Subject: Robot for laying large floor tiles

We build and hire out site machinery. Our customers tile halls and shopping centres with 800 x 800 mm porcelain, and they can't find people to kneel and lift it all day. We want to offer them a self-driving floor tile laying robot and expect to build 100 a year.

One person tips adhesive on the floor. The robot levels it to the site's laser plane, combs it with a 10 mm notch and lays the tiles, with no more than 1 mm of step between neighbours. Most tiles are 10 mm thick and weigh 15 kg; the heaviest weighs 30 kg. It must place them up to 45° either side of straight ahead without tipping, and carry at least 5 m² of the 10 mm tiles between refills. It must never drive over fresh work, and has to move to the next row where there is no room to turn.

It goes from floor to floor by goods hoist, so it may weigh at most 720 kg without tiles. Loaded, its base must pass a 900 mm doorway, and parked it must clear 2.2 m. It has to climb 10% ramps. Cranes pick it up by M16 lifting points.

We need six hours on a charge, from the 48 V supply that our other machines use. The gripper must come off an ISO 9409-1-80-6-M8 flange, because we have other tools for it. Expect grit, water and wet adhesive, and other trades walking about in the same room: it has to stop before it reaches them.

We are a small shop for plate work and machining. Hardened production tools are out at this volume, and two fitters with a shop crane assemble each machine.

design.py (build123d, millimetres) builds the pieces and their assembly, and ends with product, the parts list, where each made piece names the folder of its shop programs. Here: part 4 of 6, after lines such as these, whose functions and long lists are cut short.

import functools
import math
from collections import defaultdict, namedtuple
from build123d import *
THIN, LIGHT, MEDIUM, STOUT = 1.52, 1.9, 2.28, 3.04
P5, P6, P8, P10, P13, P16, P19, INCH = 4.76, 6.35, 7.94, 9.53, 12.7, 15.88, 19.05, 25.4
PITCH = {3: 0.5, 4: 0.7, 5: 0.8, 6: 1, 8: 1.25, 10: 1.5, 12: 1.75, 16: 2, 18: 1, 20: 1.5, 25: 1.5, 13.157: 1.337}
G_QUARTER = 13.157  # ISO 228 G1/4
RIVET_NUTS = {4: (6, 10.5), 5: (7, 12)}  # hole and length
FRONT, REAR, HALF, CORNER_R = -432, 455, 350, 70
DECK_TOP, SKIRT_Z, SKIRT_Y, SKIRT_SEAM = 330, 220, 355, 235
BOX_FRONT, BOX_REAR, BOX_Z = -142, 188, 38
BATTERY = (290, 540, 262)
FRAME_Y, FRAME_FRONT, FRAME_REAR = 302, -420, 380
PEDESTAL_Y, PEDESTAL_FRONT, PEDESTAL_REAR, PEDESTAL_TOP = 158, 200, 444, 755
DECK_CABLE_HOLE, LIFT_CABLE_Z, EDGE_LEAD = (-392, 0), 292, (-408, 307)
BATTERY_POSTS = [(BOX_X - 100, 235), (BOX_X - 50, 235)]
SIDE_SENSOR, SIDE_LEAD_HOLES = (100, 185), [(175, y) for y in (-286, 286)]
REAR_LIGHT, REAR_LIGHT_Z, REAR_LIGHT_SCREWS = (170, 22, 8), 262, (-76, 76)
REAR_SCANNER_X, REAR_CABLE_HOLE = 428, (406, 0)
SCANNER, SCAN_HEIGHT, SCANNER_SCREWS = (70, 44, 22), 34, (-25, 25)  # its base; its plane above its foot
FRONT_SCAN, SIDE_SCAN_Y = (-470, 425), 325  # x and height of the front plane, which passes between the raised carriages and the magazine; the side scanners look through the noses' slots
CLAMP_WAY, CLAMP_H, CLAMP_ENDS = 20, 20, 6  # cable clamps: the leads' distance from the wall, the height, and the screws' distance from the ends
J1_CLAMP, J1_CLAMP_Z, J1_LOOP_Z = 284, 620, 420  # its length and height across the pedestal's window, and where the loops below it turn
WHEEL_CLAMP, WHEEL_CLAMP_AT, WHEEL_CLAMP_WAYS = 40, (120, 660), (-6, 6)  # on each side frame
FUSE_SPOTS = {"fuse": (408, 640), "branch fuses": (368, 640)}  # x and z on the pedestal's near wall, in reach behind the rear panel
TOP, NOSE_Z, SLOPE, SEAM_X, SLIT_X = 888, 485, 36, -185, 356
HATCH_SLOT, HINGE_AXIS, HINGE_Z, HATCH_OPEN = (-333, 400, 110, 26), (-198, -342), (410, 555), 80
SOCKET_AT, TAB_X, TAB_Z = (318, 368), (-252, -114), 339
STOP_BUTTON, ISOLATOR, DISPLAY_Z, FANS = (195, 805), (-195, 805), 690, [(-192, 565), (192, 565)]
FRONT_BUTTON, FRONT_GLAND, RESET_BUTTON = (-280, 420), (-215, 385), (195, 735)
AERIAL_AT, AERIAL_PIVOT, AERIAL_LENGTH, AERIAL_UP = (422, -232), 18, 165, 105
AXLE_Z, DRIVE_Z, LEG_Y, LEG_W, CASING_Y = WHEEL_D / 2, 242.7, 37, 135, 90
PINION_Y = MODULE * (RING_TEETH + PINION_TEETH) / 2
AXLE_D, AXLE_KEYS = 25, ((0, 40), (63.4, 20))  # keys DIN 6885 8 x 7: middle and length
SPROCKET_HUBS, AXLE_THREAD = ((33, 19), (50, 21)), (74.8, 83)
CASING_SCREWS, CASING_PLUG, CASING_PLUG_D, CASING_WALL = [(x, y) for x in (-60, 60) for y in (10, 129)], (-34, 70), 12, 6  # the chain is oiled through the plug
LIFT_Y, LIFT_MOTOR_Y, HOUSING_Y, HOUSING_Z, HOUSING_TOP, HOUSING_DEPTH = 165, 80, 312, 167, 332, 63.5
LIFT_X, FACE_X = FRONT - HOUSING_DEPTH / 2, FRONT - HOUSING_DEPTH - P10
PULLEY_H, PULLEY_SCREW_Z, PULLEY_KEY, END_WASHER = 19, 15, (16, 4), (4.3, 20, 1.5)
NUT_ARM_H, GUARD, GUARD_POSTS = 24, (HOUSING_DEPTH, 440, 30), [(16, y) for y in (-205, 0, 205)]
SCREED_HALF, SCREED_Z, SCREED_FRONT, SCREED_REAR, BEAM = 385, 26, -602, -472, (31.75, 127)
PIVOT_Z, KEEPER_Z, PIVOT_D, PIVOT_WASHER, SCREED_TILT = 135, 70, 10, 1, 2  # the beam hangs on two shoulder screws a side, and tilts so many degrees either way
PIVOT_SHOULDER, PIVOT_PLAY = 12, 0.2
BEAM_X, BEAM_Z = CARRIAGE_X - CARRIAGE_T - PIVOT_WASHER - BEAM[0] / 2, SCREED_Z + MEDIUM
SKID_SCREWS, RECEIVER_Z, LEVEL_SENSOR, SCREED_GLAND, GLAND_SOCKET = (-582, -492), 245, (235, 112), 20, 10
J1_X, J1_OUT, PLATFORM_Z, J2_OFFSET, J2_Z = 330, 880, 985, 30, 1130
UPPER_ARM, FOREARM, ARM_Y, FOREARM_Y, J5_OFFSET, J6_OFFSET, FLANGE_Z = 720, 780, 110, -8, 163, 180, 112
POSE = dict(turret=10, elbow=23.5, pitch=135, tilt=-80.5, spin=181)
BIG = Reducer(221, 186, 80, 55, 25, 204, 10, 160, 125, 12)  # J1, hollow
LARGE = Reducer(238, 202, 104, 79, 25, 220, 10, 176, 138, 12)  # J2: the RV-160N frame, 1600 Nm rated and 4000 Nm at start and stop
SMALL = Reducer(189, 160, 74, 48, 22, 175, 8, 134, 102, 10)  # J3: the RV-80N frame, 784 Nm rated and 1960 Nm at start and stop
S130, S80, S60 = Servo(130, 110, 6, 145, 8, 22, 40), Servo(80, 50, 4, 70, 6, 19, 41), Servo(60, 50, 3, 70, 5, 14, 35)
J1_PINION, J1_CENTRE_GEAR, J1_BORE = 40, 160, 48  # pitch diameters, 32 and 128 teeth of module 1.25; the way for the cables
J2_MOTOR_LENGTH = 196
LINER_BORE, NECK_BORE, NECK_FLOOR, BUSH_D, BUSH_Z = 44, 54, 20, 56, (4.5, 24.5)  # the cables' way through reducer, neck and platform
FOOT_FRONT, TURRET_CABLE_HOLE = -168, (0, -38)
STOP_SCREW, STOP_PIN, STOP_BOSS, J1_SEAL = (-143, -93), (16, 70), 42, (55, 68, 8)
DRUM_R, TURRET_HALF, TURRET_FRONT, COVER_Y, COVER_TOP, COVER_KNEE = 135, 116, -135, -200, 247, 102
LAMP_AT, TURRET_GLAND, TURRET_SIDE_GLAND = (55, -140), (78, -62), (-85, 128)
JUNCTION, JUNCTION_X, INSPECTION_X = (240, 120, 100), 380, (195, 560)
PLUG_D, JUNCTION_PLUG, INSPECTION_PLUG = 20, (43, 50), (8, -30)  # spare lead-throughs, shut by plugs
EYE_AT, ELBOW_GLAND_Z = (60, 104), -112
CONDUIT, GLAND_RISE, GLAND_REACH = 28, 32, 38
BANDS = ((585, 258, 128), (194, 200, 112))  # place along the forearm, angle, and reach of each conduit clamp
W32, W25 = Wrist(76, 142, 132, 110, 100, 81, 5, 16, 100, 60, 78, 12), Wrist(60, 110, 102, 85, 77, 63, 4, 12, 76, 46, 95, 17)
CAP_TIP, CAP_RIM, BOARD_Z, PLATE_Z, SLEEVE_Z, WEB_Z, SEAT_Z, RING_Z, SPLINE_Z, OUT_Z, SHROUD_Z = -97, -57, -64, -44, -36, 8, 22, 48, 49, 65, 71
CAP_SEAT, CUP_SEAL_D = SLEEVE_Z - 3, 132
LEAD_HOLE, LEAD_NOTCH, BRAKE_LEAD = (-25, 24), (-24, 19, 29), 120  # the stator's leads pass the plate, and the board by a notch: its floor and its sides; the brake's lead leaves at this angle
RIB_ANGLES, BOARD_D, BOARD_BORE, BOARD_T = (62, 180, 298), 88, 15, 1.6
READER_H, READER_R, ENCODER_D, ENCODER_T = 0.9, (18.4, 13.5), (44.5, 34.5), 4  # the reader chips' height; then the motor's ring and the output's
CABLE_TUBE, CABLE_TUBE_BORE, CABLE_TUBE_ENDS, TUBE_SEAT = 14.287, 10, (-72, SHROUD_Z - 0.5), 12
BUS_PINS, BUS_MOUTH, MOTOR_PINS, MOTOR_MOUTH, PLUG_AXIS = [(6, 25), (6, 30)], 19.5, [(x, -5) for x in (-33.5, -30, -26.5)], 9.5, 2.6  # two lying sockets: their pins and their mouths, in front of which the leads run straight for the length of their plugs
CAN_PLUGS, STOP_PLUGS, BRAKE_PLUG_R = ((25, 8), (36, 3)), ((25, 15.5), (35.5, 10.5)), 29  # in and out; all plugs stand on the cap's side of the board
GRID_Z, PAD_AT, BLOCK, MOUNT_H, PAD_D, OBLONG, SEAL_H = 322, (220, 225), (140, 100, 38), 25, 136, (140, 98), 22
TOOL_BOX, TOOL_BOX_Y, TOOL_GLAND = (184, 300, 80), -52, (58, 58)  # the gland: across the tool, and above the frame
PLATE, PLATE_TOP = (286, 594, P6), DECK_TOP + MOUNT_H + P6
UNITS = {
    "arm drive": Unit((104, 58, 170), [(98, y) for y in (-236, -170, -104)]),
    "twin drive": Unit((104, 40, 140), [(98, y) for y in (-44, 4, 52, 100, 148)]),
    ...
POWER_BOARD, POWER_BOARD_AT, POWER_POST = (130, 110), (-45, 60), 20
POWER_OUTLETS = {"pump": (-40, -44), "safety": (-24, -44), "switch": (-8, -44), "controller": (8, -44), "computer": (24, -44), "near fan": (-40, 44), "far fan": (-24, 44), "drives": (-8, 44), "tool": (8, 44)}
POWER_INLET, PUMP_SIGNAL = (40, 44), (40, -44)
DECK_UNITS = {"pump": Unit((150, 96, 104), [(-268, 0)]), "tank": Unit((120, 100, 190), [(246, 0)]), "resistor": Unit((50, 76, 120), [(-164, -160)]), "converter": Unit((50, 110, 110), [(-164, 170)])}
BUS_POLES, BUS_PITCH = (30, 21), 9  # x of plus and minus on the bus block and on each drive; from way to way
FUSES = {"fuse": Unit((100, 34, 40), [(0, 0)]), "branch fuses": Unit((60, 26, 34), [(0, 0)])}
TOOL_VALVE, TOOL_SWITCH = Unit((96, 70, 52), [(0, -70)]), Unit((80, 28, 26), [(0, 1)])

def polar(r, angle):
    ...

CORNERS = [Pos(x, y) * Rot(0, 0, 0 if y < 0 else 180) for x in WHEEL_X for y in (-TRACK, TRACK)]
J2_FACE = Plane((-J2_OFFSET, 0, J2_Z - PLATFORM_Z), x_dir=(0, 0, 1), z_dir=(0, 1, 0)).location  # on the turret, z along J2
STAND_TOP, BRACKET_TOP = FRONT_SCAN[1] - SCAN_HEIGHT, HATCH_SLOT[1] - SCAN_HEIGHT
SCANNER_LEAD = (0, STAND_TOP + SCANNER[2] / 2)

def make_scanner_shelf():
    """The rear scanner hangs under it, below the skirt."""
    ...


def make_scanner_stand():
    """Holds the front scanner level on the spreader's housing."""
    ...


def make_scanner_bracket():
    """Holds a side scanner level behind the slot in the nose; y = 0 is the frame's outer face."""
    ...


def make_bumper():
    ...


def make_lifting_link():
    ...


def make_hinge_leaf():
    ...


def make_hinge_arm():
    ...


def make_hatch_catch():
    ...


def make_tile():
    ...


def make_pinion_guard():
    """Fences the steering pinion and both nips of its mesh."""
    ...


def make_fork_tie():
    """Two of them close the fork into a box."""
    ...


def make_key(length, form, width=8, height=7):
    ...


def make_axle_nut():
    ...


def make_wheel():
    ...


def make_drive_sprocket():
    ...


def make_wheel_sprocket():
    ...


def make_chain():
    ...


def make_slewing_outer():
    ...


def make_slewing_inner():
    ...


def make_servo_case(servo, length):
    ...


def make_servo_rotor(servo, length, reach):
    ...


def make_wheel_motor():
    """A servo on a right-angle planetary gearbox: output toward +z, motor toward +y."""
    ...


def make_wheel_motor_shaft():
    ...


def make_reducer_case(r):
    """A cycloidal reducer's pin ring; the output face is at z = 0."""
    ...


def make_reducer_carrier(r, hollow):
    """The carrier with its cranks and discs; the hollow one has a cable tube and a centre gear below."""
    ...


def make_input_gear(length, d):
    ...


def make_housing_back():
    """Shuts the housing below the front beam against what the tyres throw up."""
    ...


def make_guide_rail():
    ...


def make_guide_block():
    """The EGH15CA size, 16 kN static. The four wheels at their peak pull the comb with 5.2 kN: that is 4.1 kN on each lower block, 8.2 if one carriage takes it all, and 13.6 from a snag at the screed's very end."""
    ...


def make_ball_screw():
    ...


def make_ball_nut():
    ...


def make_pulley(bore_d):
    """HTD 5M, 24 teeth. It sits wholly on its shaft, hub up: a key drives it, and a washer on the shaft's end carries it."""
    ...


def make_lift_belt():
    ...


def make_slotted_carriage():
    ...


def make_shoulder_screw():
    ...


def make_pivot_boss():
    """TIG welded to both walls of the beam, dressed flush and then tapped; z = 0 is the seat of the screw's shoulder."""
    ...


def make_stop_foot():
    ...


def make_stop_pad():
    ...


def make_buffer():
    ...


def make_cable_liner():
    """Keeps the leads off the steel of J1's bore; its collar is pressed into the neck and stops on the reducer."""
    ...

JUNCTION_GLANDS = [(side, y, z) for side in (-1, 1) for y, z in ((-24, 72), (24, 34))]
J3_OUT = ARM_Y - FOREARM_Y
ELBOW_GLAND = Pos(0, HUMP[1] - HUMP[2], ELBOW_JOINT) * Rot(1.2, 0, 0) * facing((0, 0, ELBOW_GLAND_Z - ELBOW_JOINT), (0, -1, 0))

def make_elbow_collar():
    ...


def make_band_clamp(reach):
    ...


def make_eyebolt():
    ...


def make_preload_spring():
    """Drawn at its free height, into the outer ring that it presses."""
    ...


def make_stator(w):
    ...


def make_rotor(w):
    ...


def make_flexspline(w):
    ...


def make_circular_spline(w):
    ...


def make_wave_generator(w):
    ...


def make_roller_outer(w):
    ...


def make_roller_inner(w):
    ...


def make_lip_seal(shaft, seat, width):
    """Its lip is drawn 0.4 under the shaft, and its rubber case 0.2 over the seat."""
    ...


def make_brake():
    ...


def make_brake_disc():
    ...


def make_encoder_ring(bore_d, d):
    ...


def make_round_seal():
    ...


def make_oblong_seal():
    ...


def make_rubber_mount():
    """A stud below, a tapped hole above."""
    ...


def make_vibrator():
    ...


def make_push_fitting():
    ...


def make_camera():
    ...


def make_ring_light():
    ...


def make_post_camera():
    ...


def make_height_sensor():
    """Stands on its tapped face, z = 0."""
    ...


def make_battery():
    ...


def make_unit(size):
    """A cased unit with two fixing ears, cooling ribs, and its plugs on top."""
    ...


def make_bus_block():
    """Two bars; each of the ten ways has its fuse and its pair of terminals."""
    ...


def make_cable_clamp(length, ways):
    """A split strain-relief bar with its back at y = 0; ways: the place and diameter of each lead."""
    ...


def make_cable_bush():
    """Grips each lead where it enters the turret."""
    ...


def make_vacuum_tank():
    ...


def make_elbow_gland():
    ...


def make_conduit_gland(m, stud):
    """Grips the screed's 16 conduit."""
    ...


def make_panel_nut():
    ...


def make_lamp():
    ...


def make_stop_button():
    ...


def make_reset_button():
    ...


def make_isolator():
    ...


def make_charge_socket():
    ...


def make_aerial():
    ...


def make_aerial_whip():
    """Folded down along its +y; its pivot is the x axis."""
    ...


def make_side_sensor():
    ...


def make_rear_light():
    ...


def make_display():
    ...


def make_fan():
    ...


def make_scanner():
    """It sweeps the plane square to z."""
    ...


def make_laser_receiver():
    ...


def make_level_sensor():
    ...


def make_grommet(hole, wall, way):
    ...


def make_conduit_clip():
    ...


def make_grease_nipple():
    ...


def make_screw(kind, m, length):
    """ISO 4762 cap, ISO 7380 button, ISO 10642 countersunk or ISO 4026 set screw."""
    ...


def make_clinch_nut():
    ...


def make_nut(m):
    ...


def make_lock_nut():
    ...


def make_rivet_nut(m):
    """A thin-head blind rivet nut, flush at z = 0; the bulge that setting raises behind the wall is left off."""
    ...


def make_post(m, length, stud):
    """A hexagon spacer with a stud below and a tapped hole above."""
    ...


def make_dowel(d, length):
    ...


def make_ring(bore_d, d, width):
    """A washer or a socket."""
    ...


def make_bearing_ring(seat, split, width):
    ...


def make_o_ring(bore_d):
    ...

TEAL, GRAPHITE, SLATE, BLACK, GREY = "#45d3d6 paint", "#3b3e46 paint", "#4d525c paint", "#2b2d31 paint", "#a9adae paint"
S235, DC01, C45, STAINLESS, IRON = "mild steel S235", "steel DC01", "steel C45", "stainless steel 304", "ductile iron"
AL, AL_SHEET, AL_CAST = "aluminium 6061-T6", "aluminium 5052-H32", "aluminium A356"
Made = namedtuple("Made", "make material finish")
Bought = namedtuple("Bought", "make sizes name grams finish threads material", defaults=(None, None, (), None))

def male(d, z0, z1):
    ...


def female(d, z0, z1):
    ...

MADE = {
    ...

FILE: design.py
    "Stop foot": Made(make_stop_foot, "structural steel S355", "#5d626a paint"), "Elbow collar": Made(make_elbow_collar, AL, GRAPHITE), "Pinion guard": Made(make_pinion_guard, DC01, BLACK),
    "Slotted carriage": Made(make_slotted_carriage, AL, "aluminium"), "Housing back": Made(make_housing_back, AL_SHEET, "aluminium"), "Scanner shelf": Made(make_scanner_shelf, S235, BLACK),
    "Scanner stand": Made(make_scanner_stand, DC01, BLACK), "Scanner bracket": Made(make_scanner_bracket, DC01, BLACK), "Fork tie": Made(make_fork_tie, S235, GREY), "Cable liner": Made(make_cable_liner, "acetal (POM)", "white plastic"),
    "Pivot boss": Made(make_pivot_boss, STAINLESS, "stainless steel"),
}

MOTOR, STEEL, PLASTIC, RUBBER = "#1f2023 paint", "steel", "black plastic", "black rubber"
POWER, MOTOR_LEAD, SIGNAL, STOP_LINE, HOSE = "red plastic", "orange plastic", "green plastic", "yellow plastic", "#c9cdd0 plastic"
Lead = namedtuple("Lead", "d finish in_gland in_bore in_clamp")  # its place across a conduit's glands, across J1's bore, and along the pedestal's clamp
J2_LEAD, J3_LEAD, LAMP_LEAD = Lead(20, MOTOR_LEAD, None, (-1, -11), -108), Lead(14, MOTOR_LEAD, (2.8, 0), (13, 0), -84), Lead(3, PLASTIC, None, (-17, -7), -126)
WRIST_BUS = (Lead(4.2, POWER, (-7.3, 2.2), (10, 10), 92), Lead(4.2, PLASTIC, (-7.3, -2.2), (5, 10), 100), Lead(3, SIGNAL, (-5, 5.4), (15, 10), 84), Lead(3, STOP_LINE, (-5, -5.4), (0, 10), 108))  # plus, minus, CAN, safe torque off with the logic supply
TOOL_LEADS = (Lead(8, HOSE, (-4.5, 0), (-7, 3), 74), Lead(6, PLASTIC, (4, 3.3), (-15, 0), 124), Lead(6, SIGNAL, (4, -3.3), (-14, 8), 116))  # vacuum, 24 V, Ethernet
J1_LEADS, WHEEL_LEAD = (J2_LEAD, J3_LEAD, LAMP_LEAD, *WRIST_BUS, *TOOL_LEADS), 9
J1_REDUCER, J2_REDUCER, J3_REDUCER = "hollow cycloidal reducer 120:1, 800 Nm", "cycloidal reducer 160:1, 1600 Nm", "cycloidal reducer 160:1, 784 Nm"
AERIAL = "panel-mount radio aerial with friction hinge"
SERVOS = {"J1": ("servo motor 48 V 1.5 kW 7.2 Nm, 130 flange, with brake and absolute encoder", S130, 180, S130.shaft_length, 8200),
          "J2": ("servo motor 48 V 2.6 kW 12.4 Nm, 130 flange, with brake and absolute encoder", S130, J2_MOTOR_LENGTH, S130.shaft_length, 10400),
          "J3": ("servo motor 48 V 1.5 kW 7.2 Nm, 130 flange, with brake and absolute encoder", S130, 180, S130.shaft_length, 8200),
          "Steering": ("servo gearmotor 48 V 200 W 0.64 Nm, planetary 30:1, with absolute encoder", S60, 178, 46, 2300),
          "Lift": ("servo motor 48 V 200 W 0.64 Nm, 60 flange, with brake and absolute encoder", S60, 128, S60.shaft_length, 1400)}
WHEEL_MOTOR, SLEWING, BALL_SCREW, GUIDE, HINGE = ("servo gearmotor 48 V 500 W 1.6 Nm, right-angle planetary 25:1, with brake and encoder", "sealed slewing ring 110 x 180 x 20", "ball screw 16 x 5",
                                                  "profile rail guide size 15, 260 long, two blocks 34 x 57 with wipers", "weld-on concealed hinge 72 long")
BOUGHT = {
    "Bumper": Bought(make_bumper, (), "pressure-sensitive safety edge 11 x 16", 600, RUBBER, material="rubber"),
    "Lifting link": Bought(make_lifting_link, (), "swivel lifting point M16", 550, "#f0a02c paint", male(16, 0, -20)),
    "Hinge leaf": Bought(make_hinge_leaf, (), HINGE, 25, STEEL, material=S235), "Hinge arm": Bought(make_hinge_arm, (), HINGE, 70, STEEL, material=S235),
    "Hatch catch": Bought(make_hatch_catch, (), "self-adhesive magnetic catch 30 N", 20, PLASTIC),
    "Tile": Bought(make_tile, (), "porcelain floor tile 800 x 800 x 10", 15000, "#a39e98 paint", material="ceramic"),
    "Wheel": Bought(make_wheel, (), "drive wheel 200 x 64, polyurethane on cast iron, keyed bore 25", 5200, "#38393b plastic"),
    "Wheel key": Bought(make_key, (AXLE_KEYS[0][1], "A"), "parallel key DIN 6885 A 8x7x40", 17, STEEL), "Sprocket key": Bought(make_key, (AXLE_KEYS[1][1], "B"), "parallel key DIN 6885 B 8x7x20", 9, STEEL),
    "Axle nut": Bought(make_axle_nut, (), "self-locking shaft nut M20 x 1.5", 25, STEEL, female(20, 0, 8)),
    "Drive sprocket": Bought(make_drive_sprocket, (), "sprocket 06B-1, 15 teeth, keyed bore 19", 110, STEEL), "Wheel sprocket": Bought(make_wheel_sprocket, (), "sprocket 06B-1, 32 teeth, hub 50, keyed bore 25", 450, STEEL),
    "Chain": Bought(make_chain, (), "roller chain 06B-1, 54 links", 210, "blackened steel"),
    "Slewing outer ring": Bought(make_slewing_outer, (), SLEWING, 1200, STEEL), "Slewing inner ring": Bought(make_slewing_inner, (), SLEWING, 1050, STEEL),
    "Wheel motor": Bought(make_wheel_motor, (), WHEEL_MOTOR, 6400, MOTOR), "Wheel motor shaft": Bought(make_wheel_motor_shaft, (), WHEEL_MOTOR, 300, STEEL),
    **{f"{axis} motor": Bought(make_servo_case, (servo, length), name, 0.85 * grams, MOTOR) for axis, (name, servo, length, reach, grams) in SERVOS.items()},
    **{f"{axis} rotor": Bought(make_servo_rotor, (servo, length, reach), name, 0.15 * grams, STEEL) for axis, (name, servo, length, reach, grams) in SERVOS.items()},
    "J1 reducer case": Bought(make_reducer_case, (BIG,), J1_REDUCER, 5400, GRAPHITE), "J1 reducer carrier": Bought(make_reducer_carrier, (BIG, True), J1_REDUCER, 9600, STEEL), "J1 input gear": Bought(make_input_gear, (36, J1_PINION), J1_REDUCER, 240, STEEL),
    "J2 reducer case": Bought(make_reducer_case, (LARGE,), J2_REDUCER, 7600, GRAPHITE), "J2 reducer carrier": Bought(make_reducer_carrier, (LARGE, False), J2_REDUCER, 14500, STEEL), "J2 input gear": Bought(make_input_gear, (70, 32), J2_REDUCER, 230, STEEL),
    "J3 reducer case": Bought(make_reducer_case, (SMALL,), J3_REDUCER, 3400, GRAPHITE), "J3 reducer carrier": Bought(make_reducer_carrier, (SMALL, False), J3_REDUCER, 5900, STEEL), "J3 input gear": Bought(make_input_gear, (60, 32), J3_REDUCER, 200, STEEL),

    "Large O-ring": Bought(make_o_ring, (BIG.pilot,), "ORING 186x1.5"), "Small O-ring": Bought(make_o_ring, (SMALL.pilot,), "ORING 160x1.5"), "Shoulder O-ring": Bought(make_o_ring, (LARGE.pilot,), "ORING 202x1.5"),
    "Motor O-ring": Bought(make_o_ring, (S130.pilot,), "ORING 110x1.5"),
    "Cable tube seal": Bought(make_lip_seal, J1_SEAL, "lip seal DIN 3760 55 x 68 x 8", 18, RUBBER, material="rubber NBR"),
    "Guide rail": Bought(make_guide_rail, (), GUIDE, 325, STEEL), "Guide block": Bought(make_guide_block, (), GUIDE, 150, STEEL),
    "Pivot screw": Bought(make_shoulder_screw, (), "shoulder screw ISO 7379 10 x 12, M8", 22, "stainless steel", male(8, -PIVOT_SHOULDER, -PIVOT_SHOULDER - 13)),
    "Pivot washer": Bought(make_ring, (PIVOT_D + 0.1, 24, PIVOT_WASHER), "bronze thrust washer 10 x 24 x 1", 3, "bronze", material="phosphor bronze"),
    "Ball screw": Bought(make_ball_screw, (), BALL_SCREW, 260, STEEL), "Ball nut": Bought(make_ball_nut, (), BALL_SCREW, 160, STEEL),
    "Screw pulley": Bought(make_pulley, (12,), "flanged timing pulley HTD 5M, 24 teeth, keyed bore 12", 40, "aluminium"), "Motor pulley": Bought(make_pulley, (S60.shaft,), "flanged timing pulley HTD 5M, 24 teeth, keyed bore 14", 38, "aluminium"),
    "Pulley key": Bought(make_key, (PULLEY_KEY[0], "A", PULLEY_KEY[1], PULLEY_KEY[1]), "parallel key DIN 6885 A 4x4x16", 2, STEEL), "End washer": Bought(make_ring, END_WASHER, "large washer 4.3 x 20 x 1.5", 4, "zinc steel"),
    "Lift belt": Bought(make_lift_belt, (), "timing belt HTD 5M-290-9", 10, RUBBER, material="rubber"),
    "Front band clamp": Bought(make_band_clamp, (BANDS[0][2],), "band clamp 114 with conduit holder, across", 90, "stainless steel"), "Rear band clamp": Bought(make_band_clamp, (BANDS[1][2],), "band clamp 114 with conduit holder, along", 85, "stainless steel"),
    "Eyebolt": Bought(make_eyebolt, (), "eyebolt DIN 580 M8", 60, "zinc steel", male(8, 0, -13)), "Stop pin": Bought(make_dowel, STOP_PIN, "hardened dowel pin ISO 8734 16 x 70", 110, STEEL, material="bearing steel 100Cr6"),
    "Stop pad": Bought(make_stop_pad, (), "polyurethane stop pad 24 x 28 x 6, 95 Shore A", 5, RUBBER, material="TPU"), "Stop buffer": Bought(make_buffer, (), "polyurethane buffer 20 x 10 with M6 stud", 9, PLASTIC, male(6, 0, -7)),
    "Preload spring": Bought(make_preload_spring, (), "ball bearing disc spring 36.6 x 31.5 x 0.6, 430 N", 1, "blackened steel", material="spring steel"),
    "Brake": Bought(make_brake, (), "thin spring-applied brake 48 V (40 to 60 V) 6 W 2.5 Nm", 170, STEEL), "Brake disc": Bought(make_brake_disc, (), "thin spring-applied brake 48 V (40 to 60 V) 6 W 2.5 Nm", 40, STEEL),
    "Motor encoder ring": Bought(make_encoder_ring, (24.03, ENCODER_D[0]), "nonius magnetic encoder ring 24 x 44.5, 32 and 31 pole pairs, poles 2 wide", 28, PLASTIC),
    "Output encoder ring": Bought(make_encoder_ring, (TUBE_SEAT, ENCODER_D[1]), "nonius magnetic encoder ring 12 x 34.5, 32 and 31 pole pairs, poles 1.5 wide", 20, PLASTIC),
    "Round seal": Bought(make_round_seal, (), "suction plate lip 142, nitrile", 110, RUBBER, material="rubber NBR"), "Oblong seal": Bought(make_oblong_seal, (), "suction plate seal 138 x 96, nitrile", 110, RUBBER, material="rubber NBR"),
    "Rubber mount": Bought(make_rubber_mount, (), "vibration mount 20 x 25, M6", 20, PLASTIC, male(6, 0, -6.5)), "Vibrator": Bought(make_vibrator, (), "eccentric vibration motor 24 V 15 W", 240, "aluminium", male(6, 0, -6.5)),
    "Push-in elbow": Bought(make_push_fitting, (), "swivel push-in elbow G1/4, 8 mm tube", 22, "nickel", male(G_QUARTER, 0, -8)),
    "Camera": Bought(make_camera, (), "3D stereo camera 24 V 5 W with red pattern projector, Ethernet, 0.1 mm in height", 170, MOTOR), "Ring light": Bought(make_ring_light, (), "red LED ring light 24 V 4 W", 45, "#d8203c plastic"),
    "Edge camera": Bought(make_post_camera, (), "enclosed Ethernet camera 24 V 4 W with lens", 330, MOTOR), "Height sensor": Bought(make_height_sensor, (), "laser distance sensor 24 V 2 W, 60 to 400 mm", 150, "#1c2c3c plastic"),
    "Tool valve": Bought(make_unit, (TOOL_VALVE.size,), "vacuum valve terminal 24 V with check valve, vacuum switch, inclinometer and Ethernet I/O", 420, "grey plastic"),
    "Tool switch": Bought(make_unit, (TOOL_SWITCH.size,), "five-port network switch 24 V 3 W with power outlets", 110, "blue plastic"),
    "Battery": Bought(make_battery, (), "LiFePO4 battery 51.2 V 180 Ah with BMS, protection and thermistors", 85000, "#30343a paint"),
    "Arm drive": Bought(make_unit, (UNITS["arm drive"].size,), "servo drive 48 V 60 A, 150 A peak, with 24 V 4 W logic input, brake output, safe torque off and safe position", 1500, "grey plastic"),
    "Twin drive": Bought(make_unit, (UNITS["twin drive"].size,), "two-axis servo drive 48 V 15 A, 45 A peak, with 24 V 4 W logic input, brake outputs, safe torque off and safe speed", 850, "grey plastic"),
    "Converter": Bought(make_unit, (DECK_UNITS["converter"].size,), "DC-DC converter 48 V to 24 V 500 W", 900, "aluminium"), "Vision computer": Bought(make_unit, (UNITS["computer"].size,), "fanless vision computer 24 V 45 W", 1500, MOTOR),
    "Motion controller": Bought(make_unit, (UNITS["controller"].size,), "motion controller 24 V 10 W with Ethernet, drive bus and terminated CAN port", 450, "grey plastic"), "Network switch": Bought(make_unit, (UNITS["switch"].size,), "network switch with wireless link 24 V 6 W", 350, "blue plastic"),
    "Safety controller": Bought(make_unit, (UNITS["safety"].size,), "two-channel safety controller 24 V 4 W with safe drive bus, Ethernet and monitored reset", 250, "yellow plastic"), "Contactor": Bought(make_unit, (UNITS["contactor"].size,), "DC contactor 200 A with mirror contact, coil 24 V 2 W, 40 W at pull-in", 450, PLASTIC),
    "Bus block": Bought(make_bus_block, (), "two-pole distribution block 250 A 58 V with ten fused ways", 650, "grey plastic"),
    "Branch fuses": Bought(make_unit, (FUSES["branch fuses"].size,), "two-way fuse holder 80 V: 15 A for the controls, 50 A for charging", 90, PLASTIC),
    "Precharge unit": Bought(make_unit, (UNITS["precharge"].size,), "precharge relay with 22 ohm 50 W resistor, coil 24 V 1.5 W", 110, "aluminium"),
    "Main fuse": Bought(make_unit, (FUSES["fuse"].size,), "fuse 200 A 80 V in its holder", 180, PLASTIC), "Braking resistor": Bought(make_unit, (DECK_UNITS["resistor"].size,), "braking resistor 2 ohm 300 W with chopper", 800, "aluminium"),
    "Vacuum pump": Bought(make_unit, (DECK_UNITS["pump"].size,), "diaphragm vacuum pump 24 V 90 W, 60 l/min, with filter and damped feet", 3400, "aluminium"),
    "Vacuum tank": Bought(make_vacuum_tank, (), "vacuum reservoir 1.2 l with check valve", 1300, "blue paint"),
    "Elbow gland": Bought(make_elbow_gland, (), "swivel curved elbow conduit gland M25, size 28", 36, PLASTIC, male(25, 0, -10)),
    "Panel nut": Bought(make_panel_nut, (), "lock nut M25 x 1.5", 6, PLASTIC, female(25, 0, 5)), "Aerial nut": Bought(make_nut, (12,), "thin nut M12", 8, STEEL, female(12, 0, 6)),
    "Lamp": Bought(make_lamp, (), "dome signal lamp 24 V 2 W", 70, "#e9ee62 plastic", male(25, 0, -12)), "Stop button": Bought(make_stop_button, (), "two-channel emergency stop button", 80, "red plastic", male(25, 0, -34)),
    "Isolator": Bought(make_isolator, (), "battery isolator switch 200 A 60 V", 220, PLASTIC, male(25, 0, -34)), "Charge socket": Bought(make_charge_socket, (), "capped charging socket 60 V 40 A", 210, "stainless steel", male(25, 0, -26)),
    "Aerial": Bought(make_aerial, (), AERIAL, 25, PLASTIC, male(12, 0, -8)), "Aerial whip": Bought(make_aerial_whip, (), AERIAL, 30, PLASTIC),
    "Side sensor": Bought(make_side_sensor, (), "safety ultrasonic sensor M18 x 1, 24 V 1 W, 2.5 m", 40, "#d5dce6 plastic", male(18, 0, -12)), "Rear light": Bought(make_rear_light, (), "LED reversing light 24 V 4 W", 60, "#eef2fa plastic"),
    "Reset button": Bought(make_reset_button, (), "illuminated reset button 24 V 0.5 W", 50, "blue plastic", male(25, 0, -34)),
    "J1 cable clamp": Bought(make_cable_clamp, (J1_CLAMP, tuple((lead.in_clamp, lead.d) for lead in J1_LEADS)), "split strain-relief bar 284 long with ten rubber inserts", 230, PLASTIC),
    "Wheel cable clamp": Bought(make_cable_clamp, (WHEEL_CLAMP, tuple((x, WHEEL_LEAD) for x in WHEEL_CLAMP_WAYS)), "twin cable clamp 2 x 9 with rubber insert", 30, PLASTIC),
    "Cable bush": Bought(make_cable_bush, (), "split strain-relief grommet 56, ten ways", 60, RUBBER, material="rubber"),
    "Casing plug": Bought(make_grommet, (CASING_PLUG_D, CASING_WALL, 0), "blind grommet 12 for a 6 wall", 3, RUBBER, material="rubber NBR"),
    "Tilt sensor": Bought(make_unit, (UNITS["tilt sensor"].size,), "two-channel safety tilt sensor 24 V 1 W", 90, "yellow plastic"),
    "Display": Bought(make_display, (), "touch display 24 V 8 W", 600, "#d5dce6 plastic"),
    "Fan": Bought(make_fan, (), "filter fan 60 x 25 with finger guard, 24 V 3 W", 100, PLASTIC), **{name: Bought(make_scanner, (), "safety laser scanner 24 V 4 W, 190 degrees, 3 m", 250, finish) for name, finish in (("Scanner", "#27476e plastic"), ("Side scanner", PLASTIC))},
    "Laser receiver": Bought(make_laser_receiver, (), "laser plane receiver 24 V 2 W", 520, "#241a20 plastic"), "Level sensor": Bought(make_level_sensor, (), "adhesive level sensor 24 V 1 W", 50, PLASTIC),
    "Beam gland": Bought(make_conduit_gland, (20, 8), "straight conduit gland M20, size 16", 14, PLASTIC, male(20, 0, -8)), "Box grommet": Bought(make_grommet, (20, THIN, 15), "grommet 20", 3, RUBBER, material="rubber"),
    "Box plug": Bought(make_grommet, (PLUG_D, THIN, 0), "blind grommet 20 for 1.5 sheet", 4, RUBBER, material="rubber"), "Cover plug": Bought(make_grommet, (PLUG_D, STOUT, 0), "blind grommet 20 for 3 sheet", 4, RUBBER, material="rubber"),
    "Gland socket": Bought(make_ring, (20, 25, GLAND_SOCKET), "weld-on threaded socket M20 x 1.5, 10 long", 14, "stainless steel", female(20, 0, GLAND_SOCKET), STAINLESS),
    "Panel gland": Bought(make_conduit_gland, (25, 10), "straight conduit gland M25, size 16", 18, PLASTIC, male(25, 0, -10)),
    "Lock nut M5": Bought(make_lock_nut, (), "ISO7040 M5"), "Washer M5": Bought(make_ring, (5.3, 10, 1), "ISO7089 M5"), "Washer M6": Bought(make_ring, (6.4, 12, 1.6), "ISO7089 M6"),
    "Module dowel": Bought(make_dowel, (8, 20), "ISO2338 8x20"), "Washer M10": Bought(make_ring, (10.5, 20, 2), "ISO7089 M10"), "Washer M12": Bought(make_ring, (13, 24, 2.5), "ISO7089 M12"),
    **{f"Rivet nut M{m}": Bought(make_rivet_nut, (m,), f"thin-head blind rivet nut M{m}", m - 3, "stainless steel", female(m, 1.3 * m - length, -length), STAINLESS) for m, (_, length) in RIVET_NUTS.items()},
    "Conduit clip": Bought(make_conduit_clip, (), "conduit holder 28 with M6 stud", 14, PLASTIC, male(6, 0, -9)), "Grease nipple": Bought(make_grease_nipple, (), "grease nipple DIN 71412 M6", 3, "zinc steel", male(6, 0, -7)),
    "Clinch nut": Bought(make_clinch_nut, (), "CLINCH M5"), "Foot dowel": Bought(make_dowel, (10, 30), "ISO2338 10x30"), "Tool dowel": Bought(make_dowel, (8, 20), "ISO2338 8x20"),
    "Board post": Bought(make_post, (3, 20, 4), "hexagon spacer M3 x 20, male-female", 4, "brass", male(3, 0, -4)),
    "Junction post": Bought(make_post, (5, JUNCTION[2], 7), "hexagon spacer M5 x 100, male-female", 40, "zinc steel", male(5, 0, -7)),
    "Guard post": Bought(make_post, (5, GUARD[2], 7), "hexagon spacer M5 x 30, male-female", 10, "zinc steel", male(5, 0, -7)),
    "Tool box post": Bought(make_post, (5, TOOL_BOX[2], 7), "hexagon spacer M5 x 80, male-female", 12, "aluminium", male(5, 0, -7)),
}
for _name, _bore, _split, _d, _width, _grams in (("6005", 25, 32, 47, 12, 80), ("6805", 25, 28.8, 37, 7, 22), ("6001", 12, 17.1, 28, 8, 22), ("6701", 12, 14.6, 18, 4, 3)):
    _sold_as = f"sealed ball bearing {_name}-2RS"  # they run in grit or brake dust
    BOUGHT[f"Inner ring {_name}"] = Bought(make_bearing_ring, (_bore, _split, _width), _sold_as, round(_grams / 3), STEEL)
    BOUGHT[f"Outer ring {_name}"] = Bought(make_bearing_ring, (_d, _split + 0.08, _width), _sold_as, round(2 * _grams / 3), STEEL)
for _name, _w, _motor, _gear, _scale in (("Wrist", W32, "690 W 2.2 Nm 3000 rpm", "size 32, 160:1", 1), ("Hand", W25, "200 W 0.9 Nm", "size 25, 100:1", 0.55)):
    _motor, _gear = f"frameless motor 48 V {_motor}, {_w.stator} across", f"strain wave reducer {_gear}, with crossed roller bearing"
    for _part, _make, _unit, _grams, _finish in (("stator", make_stator, _motor, 850, "copper"), ("rotor", make_rotor, _motor, 330, STEEL), ("flexspline", make_flexspline, _gear, 200, STEEL),
                                                 ("circular spline", make_circular_spline, _gear, 480, STEEL), ("wave generator", make_wave_generator, _gear, 300, STEEL),
                                                 ("roller outer ring", make_roller_outer, _gear, 880, STEEL), ("roller inner ring", make_roller_inner, _gear, 740, STEEL)):
        BOUGHT[f"{_name} {_part}"] = Bought(_make, (_w,), _unit, round(_grams * _scale), _finish)
BOUGHT["Wrist seal"] = Bought(make_lip_seal, (CUP_SEAL_D, W32.gear, 5), "lip seal 132 x 142 x 5", 12, RUBBER, material="rubber NBR")
BOUGHT["Hand seal"] = Bought(make_lip_seal, (100, W25.gear, 5), "lip seal 100 x 110 x 5", 9, RUBBER, material="rubber NBR")
SCREW_KINDS = {"Cap": "ISO4762", "Button": "ISO7380", "Sunk": "ISO10642", "Set": "ISO4026"}


def bought(name):
    if name in BOUGHT:
        return BOUGHT[name]
    kind, _, size = name.split()
    return Bought(make_screw, (SCREW_KINDS[kind], *map(int, size[1:].split("x"))), f"{SCREW_KINDS[kind]} {size}")


def shape_of(name):
    return MADE[name].make() if name in MADE else bought(name).make(*bought(name).sizes)


def entry(name):
    """A piece's line in the product."""
    if name in MADE:
        threads = {"Axle": male(20, *AXLE_THREAD)}.get(name)
        return {"folder": name.lower().replace(" ", "_"), "material": MADE[name].material, "finish": MADE[name].finish, **({"threads": threads} if threads else {})}
    unit = bought(name)
    taps = [{"male": False, "d": c.d, "pitch": PITCH[c.d], "from": list(c.place.position), "to": list((c.place * Pos(0, 0, -c.depth)).position)} for c in shape_of(name).notes()["cuts"] if c.kind == "tap"]
    words = {"bought": unit.name, "grams": unit.grams, "finish": unit.finish, "material": unit.material, "threads": [*unit.threads, *taps], "prop": name == "Tile", "flexible": name.endswith(("band clamp", "spring"))}
    return {word: value for word, value in words.items() if value}


# ---------------------------------------------------------------- where things go
# A site is a frame that pieces are placed in, with the body that they move with and the stage of assembly at which they go on.
# A body's or stage's name that ends in a space takes the site's key: "fork " becomes "fork front near".
Site = namedtuple("Site", "frame body stage key")
COPIES, BODIES, STAGES, JOINS, COUNT, LAST_STEP = defaultdict(list), defaultdict(list), defaultdict(list), [], defaultdict(int), {}
X, Y, Z = Vector(1, 0, 0), Vector(0, 1, 0), Vector(0, 0, 1)


def sites(frames, body, stage, keys=("",)):
    frames = frames if isinstance(frames, list) else [frames]
    return [Site(frame, body + key if body.endswith(" ") else body, stage + key if stage.endswith(" ") else stage, key) for frame, key in zip(frames, keys)]


def moved(where, body=None, stage=None, by=Pos()):
    return [sites(s.frame * by, body or s.body, stage or s.stage, [s.key])[0] for s in where]


def way_of(frame, way=Z):
    return [round(v, 6) for v in (frame * Pos(way)).position - frame.position]


def put(name, where, places=(Pos(),), way=Z, travel=None, join=None, unit=False, **words):
    """Copies of a piece at each place of each site. They come in from their own way; unit: together with the copy before."""
    shape, placed = shape_of(name), []
    travel = travel or round(shape.bounding_box().size.dot(Vector(*map(abs, way)))) + 12
    for site in where:
        steps, first = STAGES[site.stage], len(STAGES[site.stage])
        for k, place in enumerate(places):
            COUNT[name] += 1
            copy, frame = f"{name}-{COUNT[name]}", site.frame * place
            COPIES[name, site.key].append(copy)
            BODIES[site.body].append(copy)
            placed.append(frame * shape)
            step = {"put": [copy], **({} if words else {"from": way_of(frame, way), "travel": travel}), **words}
            if unit:
                LAST_STEP[site.key, k]["put"].append(copy)
            elif " screw " in name and (same := next((s for s in steps[first:] if s.get("from") == step["from"]), None)):
                same["put"].append(copy)
            else:
                steps.append(step)
                LAST_STEP[site.key, k] = step
            for kind, other in ([join] if isinstance(join, tuple) else join or []):
                mates = COPIES.get((other, site.key)) or COPIES[other, ""]
                JOINS.append([copy, mates[k * len(mates) // len(places)] if len(mates) <= len(places) else mates[-1], kind])
    return placed


def one(name, key="", k=0):
    return COPIES[name, key][k]


def group(stage, way, travel, *later):
    """A stage and later ones, built aside and put on as one; without a travel, the way is a path."""
    steps = [step for part in (stage, *later) for step in (STAGES[part] if isinstance(part, str) else part)]
    return [{"group": stage, "steps": steps}, {"put": ["@" + stage], **({"from": list(way), "travel": travel} if travel else {"path": way})}]


def next_module(offset, angle):
    """The next wrist module stands on this one's output by its side port."""
    return Rot(0, 0, angle) * Pos(0, 0, offset) * Plane((0, 0, 0), x_dir=(0, 0, -1), z_dir=(1, 0, 0)).location


def o_ring_at(z, way=-1):
    """In the chamfer of a bore that runs from z along the way."""
    return [Pos(0, 0, z + 0.65 * way)]


FLIP = Rot(180, 0, 0)
TURRET = Pos(J1_X, 0, PLATFORM_Z) * Rot(0, 0, POSE["turret"])
SHOULDER = TURRET * J2_FACE
UPPER = SHOULDER * Pos(0, 0, ARM_Y)
ELBOW = UPPER * Pos(UPPER_ARM, 0, -J3_OUT) * Rot(0, 0, -90 - POSE["elbow"])
WRIST_4 = ELBOW * Pos(FOREARM, 0) * Rot(0, 0, 180)
WRIST_5 = WRIST_4 * next_module(J5_OFFSET, POSE["pitch"])
WRIST_6 = WRIST_5 * next_module(J6_OFFSET, POSE["tilt"])
TOOL = WRIST_6 * Rot(0, 0, POSE["spin"]) * Pos(0, 0, FLANGE_Z)
TOOL_BOX_AT = TOOL * Pos(0, TOOL_BOX_Y, GRID_Z) * FLIP
FOOT = Pos(J1_X, 0, PEDESTAL_TOP)
BOX_GLANDS = [Plane((side * JUNCTION[0] / 2, y, z), x_dir=(0, 1, 1) if side < 0 < y else (0, -1, 0), z_dir=(side, 0, 0)).location for side, y, z in JUNCTION_GLANDS]
COVER_GLANDS = [Pos(*TURRET_GLAND, COVER_TOP + THIN) * Rot(0, 0, 170), Plane((TURRET_HALF + 1 + THIN, *TURRET_SIDE_GLAND), x_dir=(0, 0, 1), z_dir=(1, 0, 0)).location]
HUMP_GLAND = Plane(ELBOW_GLAND.position, x_dir=(-1, 0, 0), z_dir=way_of(ELBOW_GLAND)).location
WHEELS, LIFTS, WRISTS = ("front near", "front far", "rear near", "rear far"), ("near", "far"), ("J4", "J5", "J6")
FACE_ON = Plane((0, 0, 0), x_dir=(0, -1, 0), z_dir=(-1, 0, 0)).location  # a piece drawn in y and z, looking forward
NEAR_SIDE = Plane.XZ.location  # a piece drawn in x and z, looking toward -y


# ---------------------------------------------------------------- cables, conduits and hoses
BODY = Pos()
DRIVES = [("arm drive", k) for k in range(3)] + [("twin drive", k) for k in range(5)]
SAFETY_SOCKETS = {name: (8 * k - 44, y) for y, names in ((5, ("far scanner", "precharge", "contactor", "supply", "far side", "tilt", "wrist", "reset", "button", "drive bus", "twin drives")),
                                                         (-5, ("edge", "front scanner", "near scanner", "front button", "network", "near side", "lamp", "rear scanner", "rear light", None, "arm drives"))) for k, name in enumerate(names)}
UP, DOWN = (0, 0, 1), (0, 0, -1)


def waypoints(runs):
    """A run is a body, a frame and points in that frame; a point may be followed by its direction."""
    return [(body, (frame * Pos(p[:3])).position, Vector(way_of(frame, Vector(p[3:]).normalized())) if p[3:] else None) for body, frame, *run in runs for p in run]


def cable(d, finish, through):
    return {"d": d, "finish": finish, "through": [[body, [round(v, 2) for v in at], [round(v, 4) for v in way]] for body, at, way in through]}


def hung(d, finish, *runs):
    """Hangs freely through its points."""
    points = waypoints(runs)
    legs = [(b[1] - a[1]).normalized() for a, b in zip(points, points[1:])]
    return cable(d, finish, [(body, at, way or (before + after).normalized()) for (body, at, way), before, after in zip(points, [legs[0], *legs], [*legs, legs[-1]])])


def laid(d, finish, *runs):
    """Runs straight from point to point, round bends of three and a half diameters; a point with a direction is passed that way."""
    points = waypoints(runs if isinstance(runs[0][0], str) else [("chassis", BODY, *runs)])
    legs = [(b[1] - a[1]).normalized() for a, b in zip(points, points[1:])]
    through = [(*points[0][:2], points[0][2] or legs[0])]
    for (body, at, given), before, after in zip(points[1:], legs, [*legs[1:], legs[-1]]):
        reach = 3.5 * d * math.tan(math.radians(before.get_angle(after)) / 2)
        for end, way in [(at, given)] if given else ((at - before * reach, before), (at + after * reach, after)):
            if (end - through[-1][1]).dot(way) > 1:
                through.append((body, end, way))
    return cable(d, finish, through)


def plug(name, k=0, dx=0, dy=0):
    """A socket on top of a unit."""
    unit = {**UNITS, **DECK_UNITS}[name]
    return unit.spots[k][0] + dx, unit.spots[k][1] + dy, (DECK_TOP if name in DECK_UNITS else PLATE_TOP) + unit.size[2]


def safety(name):
    return plug("safety", 0, *SAFETY_SOCKETS[name])


def bus_way(k, pole):
    """The plus (0) or minus (1) terminal of one of the bus block's fused ways."""
    return plug("bus", 0, BUS_POLES[pole], BUS_PITCH * (k - 4.5))


def fuse(name, dz, out=0):
    """A terminal of a fuse holder, or a point so far in front of it."""
    x, z = FUSE_SPOTS[name]
    return x, -PEDESTAL_Y - FUSES[name].size[2] - out, z + dz


def terminal(x, y):
    """A terminal of the power board."""
    return POWER_BOARD_AT[0] + x, POWER_BOARD_AT[1] + y, PLATE_TOP + POWER_POST + BOARD_T + 10


def over(socket, z):
    return *socket[:2], z


def arch(d, finish, start, end, z=0):
    z = z or max(start[2], end[2]) + 3.5 * d + 2
    return laid(d, finish, start, over(start, z), over(end, z), end)


def into(d, finish, socket, *points):
    """Comes along the points, and down into a socket."""
    return laid(d, finish, *points, over(socket, points[-1][2]), socket)


def supply_leads():
    plus, minus = ((x, y, BOX_Z + STOUT + BATTERY[2] + 16) for x, y in BATTERY_POSTS)
    switch_x, (switch_y, switch_z) = REAR + THIN - 34, ISOLATOR
    bus_bar = lambda dy: plug("bus", dx=-38, dy=dy)
    from_socket = lambda dz, z: ((SOCKET_AT[0], -324, SOCKET_AT[1] + dz), (SOCKET_AT[0], -292, SOCKET_AT[1] + dz), (210 + dz, -292, SOCKET_AT[1] + dz), (210 + dz, -280, z))
    feeds = zip(DRIVES[::-1], (6, 6, 6, 6, 6, 8, 9, 8), (524, 531, 538, 545, 552, 561, 570, 579))  # each drive's own pair: its diameter and its height
    neighbours = [(a, b) for a, b in zip(DRIVES, DRIVES[1:]) if a[0] == b[0]]
    return [
        laid(12, POWER, plus, over(plus, 670), (30, 170, 730), (30, -170, 730), (200, -275, 660), fuse("fuse", -26, 77), fuse("fuse", -26)), arch(12, PLASTIC, minus, bus_bar(30), 480),
        laid(12, POWER, fuse("fuse", 26), fuse("fuse", 26, 60), (350, -258, 745), (335, switch_y - 7, switch_z), (switch_x, switch_y - 7, switch_z)),
        into(12, POWER, plug("contactor", dx=-12), (switch_x, switch_y + 6, switch_z), (190, switch_y + 16, switch_z), (-10, -150, 690), (-40, 100, 660)),
        arch(10, POWER, plug("contactor", dx=4), bus_bar(-30)),
        laid(7, POWER, *from_socket(8, 622), fuse("branch fuses", -5, 56), fuse("branch fuses", -5)), laid(7, POWER, fuse("branch fuses", -16), fuse("branch fuses", -16, 32), fuse("fuse", 14, 26), fuse("fuse", 14)),
        into(7, PLASTIC, bus_bar(16), *from_socket(0, 636), (46, -230, 636)),
        laid(5, POWER, (switch_x, switch_y + 6, switch_z - 10), (368, switch_y + 6, switch_z - 10), fuse("branch fuses", 16, 24), fuse("branch fuses", 16)),
        into(5, POWER, plug("converter", dx=-10), fuse("branch fuses", 6), fuse("branch fuses", 6, 36), (170, -200, 728), (110, -120, 728), (-10, 20, 705), (-120, 150, 606)), arch(5, PLASTIC, bus_bar(4), plug("converter", dy=8), 462),
        arch(4, POWER, plug("contactor", dx=-12, dy=-9), plug("precharge", dx=-22)), arch(4, POWER, plug("precharge", dx=-10), plug("contactor", dx=4, dy=-9)), arch(4, PLASTIC, safety("precharge"), plug("precharge", dx=16), 504),
        *(arch(d, finish, bus_way(k, pole), plug(*drive, BUS_POLES[pole], -9), z) for k, (drive, d, z) in enumerate(feeds) for pole, finish in enumerate((POWER, PLASTIC))),
        arch(4, POWER, terminal(*POWER_OUTLETS["drives"]), plug(*DRIVES[-1], 13, 8), 518), *(arch(3.5, POWER, plug(*a, 14, 4), plug(*b, 14, -4)) for a, b in zip(DRIVES, DRIVES[1:])),
        *(into(6, finish, plug("resistor", dx=10 - 20 * pole), bus_way(9, pole), over(bus_way(9, pole), z), (-140 - 10 * pole, 250, z)) for pole, (finish, z) in enumerate(((POWER, 590), (PLASTIC, 582)))),
        arch(8, POWER, plug("converter", dx=10), terminal(*POWER_INLET), 492), arch(5, PLASTIC, terminal(*POWER_OUTLETS["pump"]), plug("pump", dx=30), 490),
        arch(4, POWER, terminal(*POWER_OUTLETS["safety"]), safety("supply"), 476),
        *(arch(4, POWER, terminal(*POWER_OUTLETS[name]), plug(name, dx=POWER_OUTLETS[name][0]), 484 + 8 * k) for k, name in enumerate(("switch", "controller", "computer"))),
        arch(4, PLASTIC, terminal(*PUMP_SIGNAL), plug("controller", dx=20, dy=8), 510),
        arch(4, PLASTIC, safety("contactor"), plug("contactor", dy=8), 512),
        arch(5, SIGNAL, plug("computer", dx=-20), plug("switch", dx=-20), 478), arch(5, SIGNAL, plug("switch", dx=-32), plug("controller", dx=-32)), arch(5, SIGNAL, plug("controller", dx=32), plug("arm drive", 0, -30, -4), 552),
        *(arch(5, SIGNAL, plug(*a, -30, 4), plug(*b, -30, -4)) for a, b in zip(DRIVES, DRIVES[1:])), arch(5, SIGNAL, plug(*DRIVES[-1], -30, 4), safety("drive bus"), 530),
        arch(4, STOP_LINE, safety("twin drives"), plug("twin drive", 0, -22, -8), 528), arch(4, STOP_LINE, safety("arm drives"), plug("arm drive", 2, -22, 8), 560),
        *(arch(4, STOP_LINE, plug(*a, -22, 4), plug(*b, -22, -4)) for a, b in neighbours),
        into(5, STOP_LINE, safety("button"), (switch_x, *STOP_BUTTON), (190, STOP_BUTTON[0], STOP_BUTTON[1]), (40, 120, 650)), arch(4, STOP_LINE, plug("tilt sensor"), safety("tilt"), 520),
        into(4, STOP_LINE, safety("reset"), (switch_x, *RESET_BUTTON), (190, *RESET_BUTTON), (60, 130, 642)), arch(5, SIGNAL, safety("network"), plug("switch", dx=4)),
        into(6, PLASTIC, plug("computer", dx=36), (REAR + THIN, 0, DISPLAY_Z), (400, 0, DISPLAY_Z), (370, -72, 704), (160, -72, 704)),
        into(4, PLASTIC, plug("switch", dx=30), (*AERIAL_AT, TOP + THIN - 8), (*AERIAL_AT, 850), (200, -250, 850), (60, -250, 760), (10, -120, 705)),
        *(into(3, PLASTIC, terminal(*POWER_OUTLETS[name]), (REAR - 25, 1.14 * y, z + 27), (380, 1.14 * y, z + 27), (180, y, z + 85), (30, y, z + 85)) for name, (y, z) in zip(("near fan", "far fan"), FANS)),
        laid(8, HOSE, plug("pump", dx=-20), over(plug("pump", dx=-20), 516), (10, 28, 516), (90, 28, 510), (170, 28, 510), (170, 28, 450), (205, 28, 450)),
    ]

def base_leads():
    leads = []
    for key, corner, k in zip(WHEELS, CORNERS, (1, 3, 0, 4)):
        (x, y, _), inward = corner.position, 1 if corner.position.X < 0 else -1
        side, y_steer, level = math.copysign(1, y), y - math.copysign(PINION_Y, y), 612 if inward > 0 else 600
        socket, clamp_x, clamp_y = plug("twin drive", k, -15, 16 * side), WHEEL_CLAMP_AT[0] + WHEEL_CLAMP_WAYS[inward < 0], side * (FRAME_Y - CLAMP_WAY)
        slack = [(x, y, 548), (-110, side * 110, 686), (clamp_x - 36, side * 250, 836), (clamp_x, clamp_y, 780)] if inward > 0 else [(x, y, 874), (clamp_x, clamp_y, 874)]
        leads += [laid(WHEEL_LEAD, MOTOR_LEAD, (f"fork {key}", BODY, (x, y, DRIVE_Z + 258)), ("chassis", BODY, *slack, (clamp_x, clamp_y, level), (socket[0], side * 236, level), over(socket, level), socket)),
                  into(7, MOTOR_LEAD, plug("twin drive", k), (x + inward * 29, y_steer, 490), (x + inward * 90, y_steer, 490), (x + inward * 150, y_steer * 0.9, 556 if inward > 0 else 604))]
    hole_x, rear_x = DECK_CABLE_HOLE[0], REAR_CABLE_HOLE[0]
    leads += [into(6, MOTOR_LEAD, plug("twin drive", 2, 7 * side), (LIFT_X, side * (LIFT_MOTOR_Y - 29), LIFT_CABLE_Z), (LIFT_X, side * 7, LIFT_CABLE_Z), (hole_x, side * 7, LIFT_CABLE_Z), (hole_x, side * 7, 455), (-330, 50 + side * 7, 480), (-200, 50 + side * 7, 540)) for side in (-1, 1)]
    face_x, sensor_z, gland_z = BEAM_X - BEAM[0] / 2, LEVEL_SENSOR[1], BEAM_Z + BEAM[1] + GLAND_SOCKET + SCREED_GLAND
    from_rear = lambda y, z: ((rear_x, y, 300), (rear_x, y, 350), (330 - y, y - 8, 350), (290 - y, y - 68, 350), (175, y - 68, 350), (175, y - 68, z))
    return [
        *leads,
        into(4, STOP_LINE, safety("edge"), (EDGE_LEAD[0], -SKIRT_Y, EDGE_LEAD[1]), (EDGE_LEAD[0], -60, EDGE_LEAD[1]), (hole_x + 8, -40, EDGE_LEAD[1] - 4), (hole_x + 8, 0, EDGE_LEAD[1] - 4), (hole_x + 8, 0, 420), (-340, -40, 470), (-200, -40, 500)),
        into(5, PLASTIC, safety("front scanner"), (FRONT_SCAN[0] + SCANNER[1] / 2, *SCANNER_LEAD), (-408, *SCANNER_LEAD), (-408, -30, 440), (-340, -55, 480), (-200, -55, 510)),
        *(into(5, PLASTIC, safety(f"{key} scanner"), *((HATCH_SLOT[0], side * y, BRACKET_TOP + SCANNER[2] / 2) for y in (SIDE_SCAN_Y - SCANNER[1] / 2, 284)), (-372, side * 262, 400), (-366, side * 80, 470), (-300, side * 70, 522), (-200, side * 70, 548))
          for key, side in zip(LIFTS, (-1, 1))),
        into(5, STOP_LINE, safety("front button"), (FRONT + 34, *FRONT_BUTTON), (-376, *FRONT_BUTTON), (-378, -90, 484), (-300, -78, 530), (-200, -78, 564)),
        into(5, PLASTIC, safety("rear scanner"), (REAR_SCANNER_X, 0, SKIRT_Z), (REAR_SCANNER_X, -2, 245), *from_rear(-6, 628)),
        into(3, PLASTIC, safety("rear light"), (REAR + SKIRT_Y - HALF, 0, REAR_LIGHT_Z), (440, 0, REAR_LIGHT_Z), (rear_x, 6, REAR_LIGHT_Z), *from_rear(6, 622)),
        *(into(4, STOP_LINE, safety(name), (SIDE_SENSOR[0], math.copysign(SKIRT_Y - 38, y), SIDE_SENSOR[1]), (SIDE_SENSOR[0], y, SIDE_SENSOR[1]), (x, y, 240), (x, y, 595), (30, 0.9 * y, 595)) for name, (x, y) in zip(("near side", "far side"), SIDE_LEAD_HOLES)),
        into(9, PLASTIC, plug("controller", dx=-14), (FRONT - SCREED_GLAND, *FRONT_GLAND), (-385, *FRONT_GLAND), (-385, -70, 440), (-200, -68, 470), (-140, -90, 520)),
        hung(16, "#6d7176 plastic", ("screed", BODY, (BEAM_X, 0, gland_z, 0, 0, 1), (BEAM_X - 2, -4, 260)), ("chassis", BODY, (-548, -50, 368), (-528, -126, 392), (-508, -184, 388), (FRONT - SCREED_GLAND, *FRONT_GLAND, 1, 0, 0))),
        *(laid(3.5, PLASTIC, ("screed", BODY, (face_x, side * LEVEL_SENSOR[0], sensor_z), (BEAM_X - 2, side * LEVEL_SENSOR[0], sensor_z), (BEAM_X - 2, side * 3, sensor_z), (BEAM_X - 2, side * 3, gland_z))) for side in (-1, 1)),
        *(laid(4, PLASTIC, (f"carriage {key}", BODY, (face_x + 12, side * (LIFT_Y + 52), 215), (face_x + 12, side * (LEVEL_SENSOR[0] + 14), 215)),
               ("screed", BODY, (face_x - 9, side * LEVEL_SENSOR[0], 172), (face_x - 9, side * LEVEL_SENSOR[0], sensor_z + 25))) for key, side in zip(LIFTS, (-1, 1))),
    ]


def leaving(body, gland, lead):
    """From inside a cover round an elbow gland to the conduit in its mouth."""
    aside, lift = lead.in_gland
    return body, gland, (-lift, aside, -10, 0, 0, 1), (GLAND_RISE + 10, aside, GLAND_RISE + lift, 1, 0, 0)


def entering(body, gland, lead, twist=-1):
    """From a conduit into a cover; what lay left in the gland at the conduit's other end now lies right, unless the conduit is twisted."""
    aside, lift = lead.in_gland
    return body, gland, (GLAND_RISE + 10, twist * aside, GLAND_RISE + lift, -1, 0, 0), (-lift, twist * aside, -10, 0, 0, -1)


def conduit(start, *runs, end):
    """From one gland's mouth to another's."""
    return hung(CONDUIT, RUBBER, (*start, (GLAND_REACH, 0, GLAND_RISE, 1, 0, 0)), *runs, (*end, (GLAND_REACH, 0, GLAND_RISE, -1, 0, 0)))


def through_turret(lead, start, end, *gland):
    """From the pedestal's clamp round a hanging loop and up J1's axis to the platform's bush: 0.93 m or more lie free between the two, so that 170 degrees twist it by 180 a metre."""
    (u, v), aside, clamp = lead.in_bore, TURRET_CABLE_HOLE[1], Vector(PEDESTAL_REAR - P6 - CLAMP_WAY, lead.in_clamp, J1_LOOP_Z)
    rising = Vector(*tuple((TURRET * Pos(u, v)).position)[:2], J1_LOOP_Z)
    across, low, high = rising - clamp, J1_OUT + NECK_FLOOR - PLATFORM_Z - 4, BUSH_Z[0] - 3
    slant = polar(1, 2 * math.degrees(math.atan2(aside, high - low)))
    hanging = (over(tuple(clamp), start[-1][2]), (*clamp, *DOWN), (*(clamp + across / 2 - Z * across.length / 2), *across), (*rising, *UP))
    in_neck = ((u, v, low, *UP), (u, v + aside / 2, (low + high) / 2, 0, slant[1], slant[0]), (u, v + aside, high, *UP), (u, v + aside, BUSH_Z[1] + 3, *UP))
    rise = [] if end[0][3:] else [(u, v + aside, end[0][2])]
    return laid(lead.d, lead.finish, ("chassis", BODY, *start, *hanging), ("turret", TURRET, *in_neck, *rise, *end), *gland)


def wrist_leads():
    top, leads = BOARD_Z - BOARD_T, []
    level = top - PLUG_AXIS
    modules = (("forearm", WRIST_4, W32), ("wrist", WRIST_5, W32), ("hand", WRIST_6, W25))
    for body, frame, _ in modules:
        leads += [laid(2.5, MOTOR_LEAD, (body, frame, (LEAD_HOLE[0] + dx, LEAD_HOLE[1] + dy, SLEEVE_Z + 3.5), (LEAD_HOLE[0] + dx, LEAD_HOLE[1] + dy, PLATE_Z - 2), (x, MOTOR_MOUTH + 16.5, level + 11), (x, MOTOR_MOUTH + 16.5, level), (x, MOTOR_MOUTH, level)))
                  for (x, _), (dx, dy) in zip(MOTOR_PINS, ((-1.3, 0.8), (0, -1.5), (1.3, 0.8)))]
        leads.append(laid(2.5, PLASTIC, (body, frame, *((*polar(r, BRAKE_LEAD), z) for r, z in ((31, PLATE_Z - 6), (47.5, PLATE_Z - 6), (47.5, top - 17), (BRAKE_PLUG_R, top - 17), (BRAKE_PLUG_R, top))))))

    def arriving(body, frame, w, k):
        """From the side port past the stator's sleeve to the board."""
        x, y = (*((BUS_MOUTH, y) for _, y in BUS_PINS), CAN_PLUGS[0], STOP_PLUGS[0])[k]
        gap = math.sqrt((w.sleeve + 4.6) ** 2 - y ** 2)
        return body, frame, (gap, y, -14), *([(gap, y, level), (x, y, level)] if k < 2 else [(gap, y, top - 14), (x, y, top - 14), (x, y, top)])

    def going_on(body, frame, k):
        """From the board down the cable tube."""
        x, y, z = ((0, -1.75, -87.5), (0, 1.75, -87.5), (2.75, 0, -83.5), (-2.75, 0, -91.5))[k]
        if k < 2:
            start = [(BUS_MOUTH, BUS_PINS[k][1], level - 4), (42 + 5 * k, BUS_PINS[k][1], level - 6), (52 + 5 * k, 14, z), (40 + 2 * k, y, z)]
        else:
            start = [(*(CAN_PLUGS, STOP_PLUGS)[k - 2][1], height) for height in (top, z)]
        return body, frame, *start, (x, y, z), (x, y, SHROUD_Z + 8)

    for k, (lead, aside) in enumerate(zip(WRIST_BUS, (-2.4, -7.2, 6, 2))):
        z = ELBOW_GLAND_Z - lead.in_gland[0]
        leads.append(laid(lead.d, lead.finish, entering("forearm", ELBOW * HUMP_GLAND, lead, 1), ("forearm", ELBOW, (-lead.in_gland[1], -112, z), (64, aside - 52, z + 10), (77, aside - 10, -70), (77, aside, -20), (200, aside, -20), (FOREARM - 110, aside, -14)), arriving(*modules[0], k)))
        leads += [laid(min(lead.d, 3.4), lead.finish, going_on(*a[:2], k), arriving(*b, k)) for a, b in zip(modules, modules[1:])]
    return leads
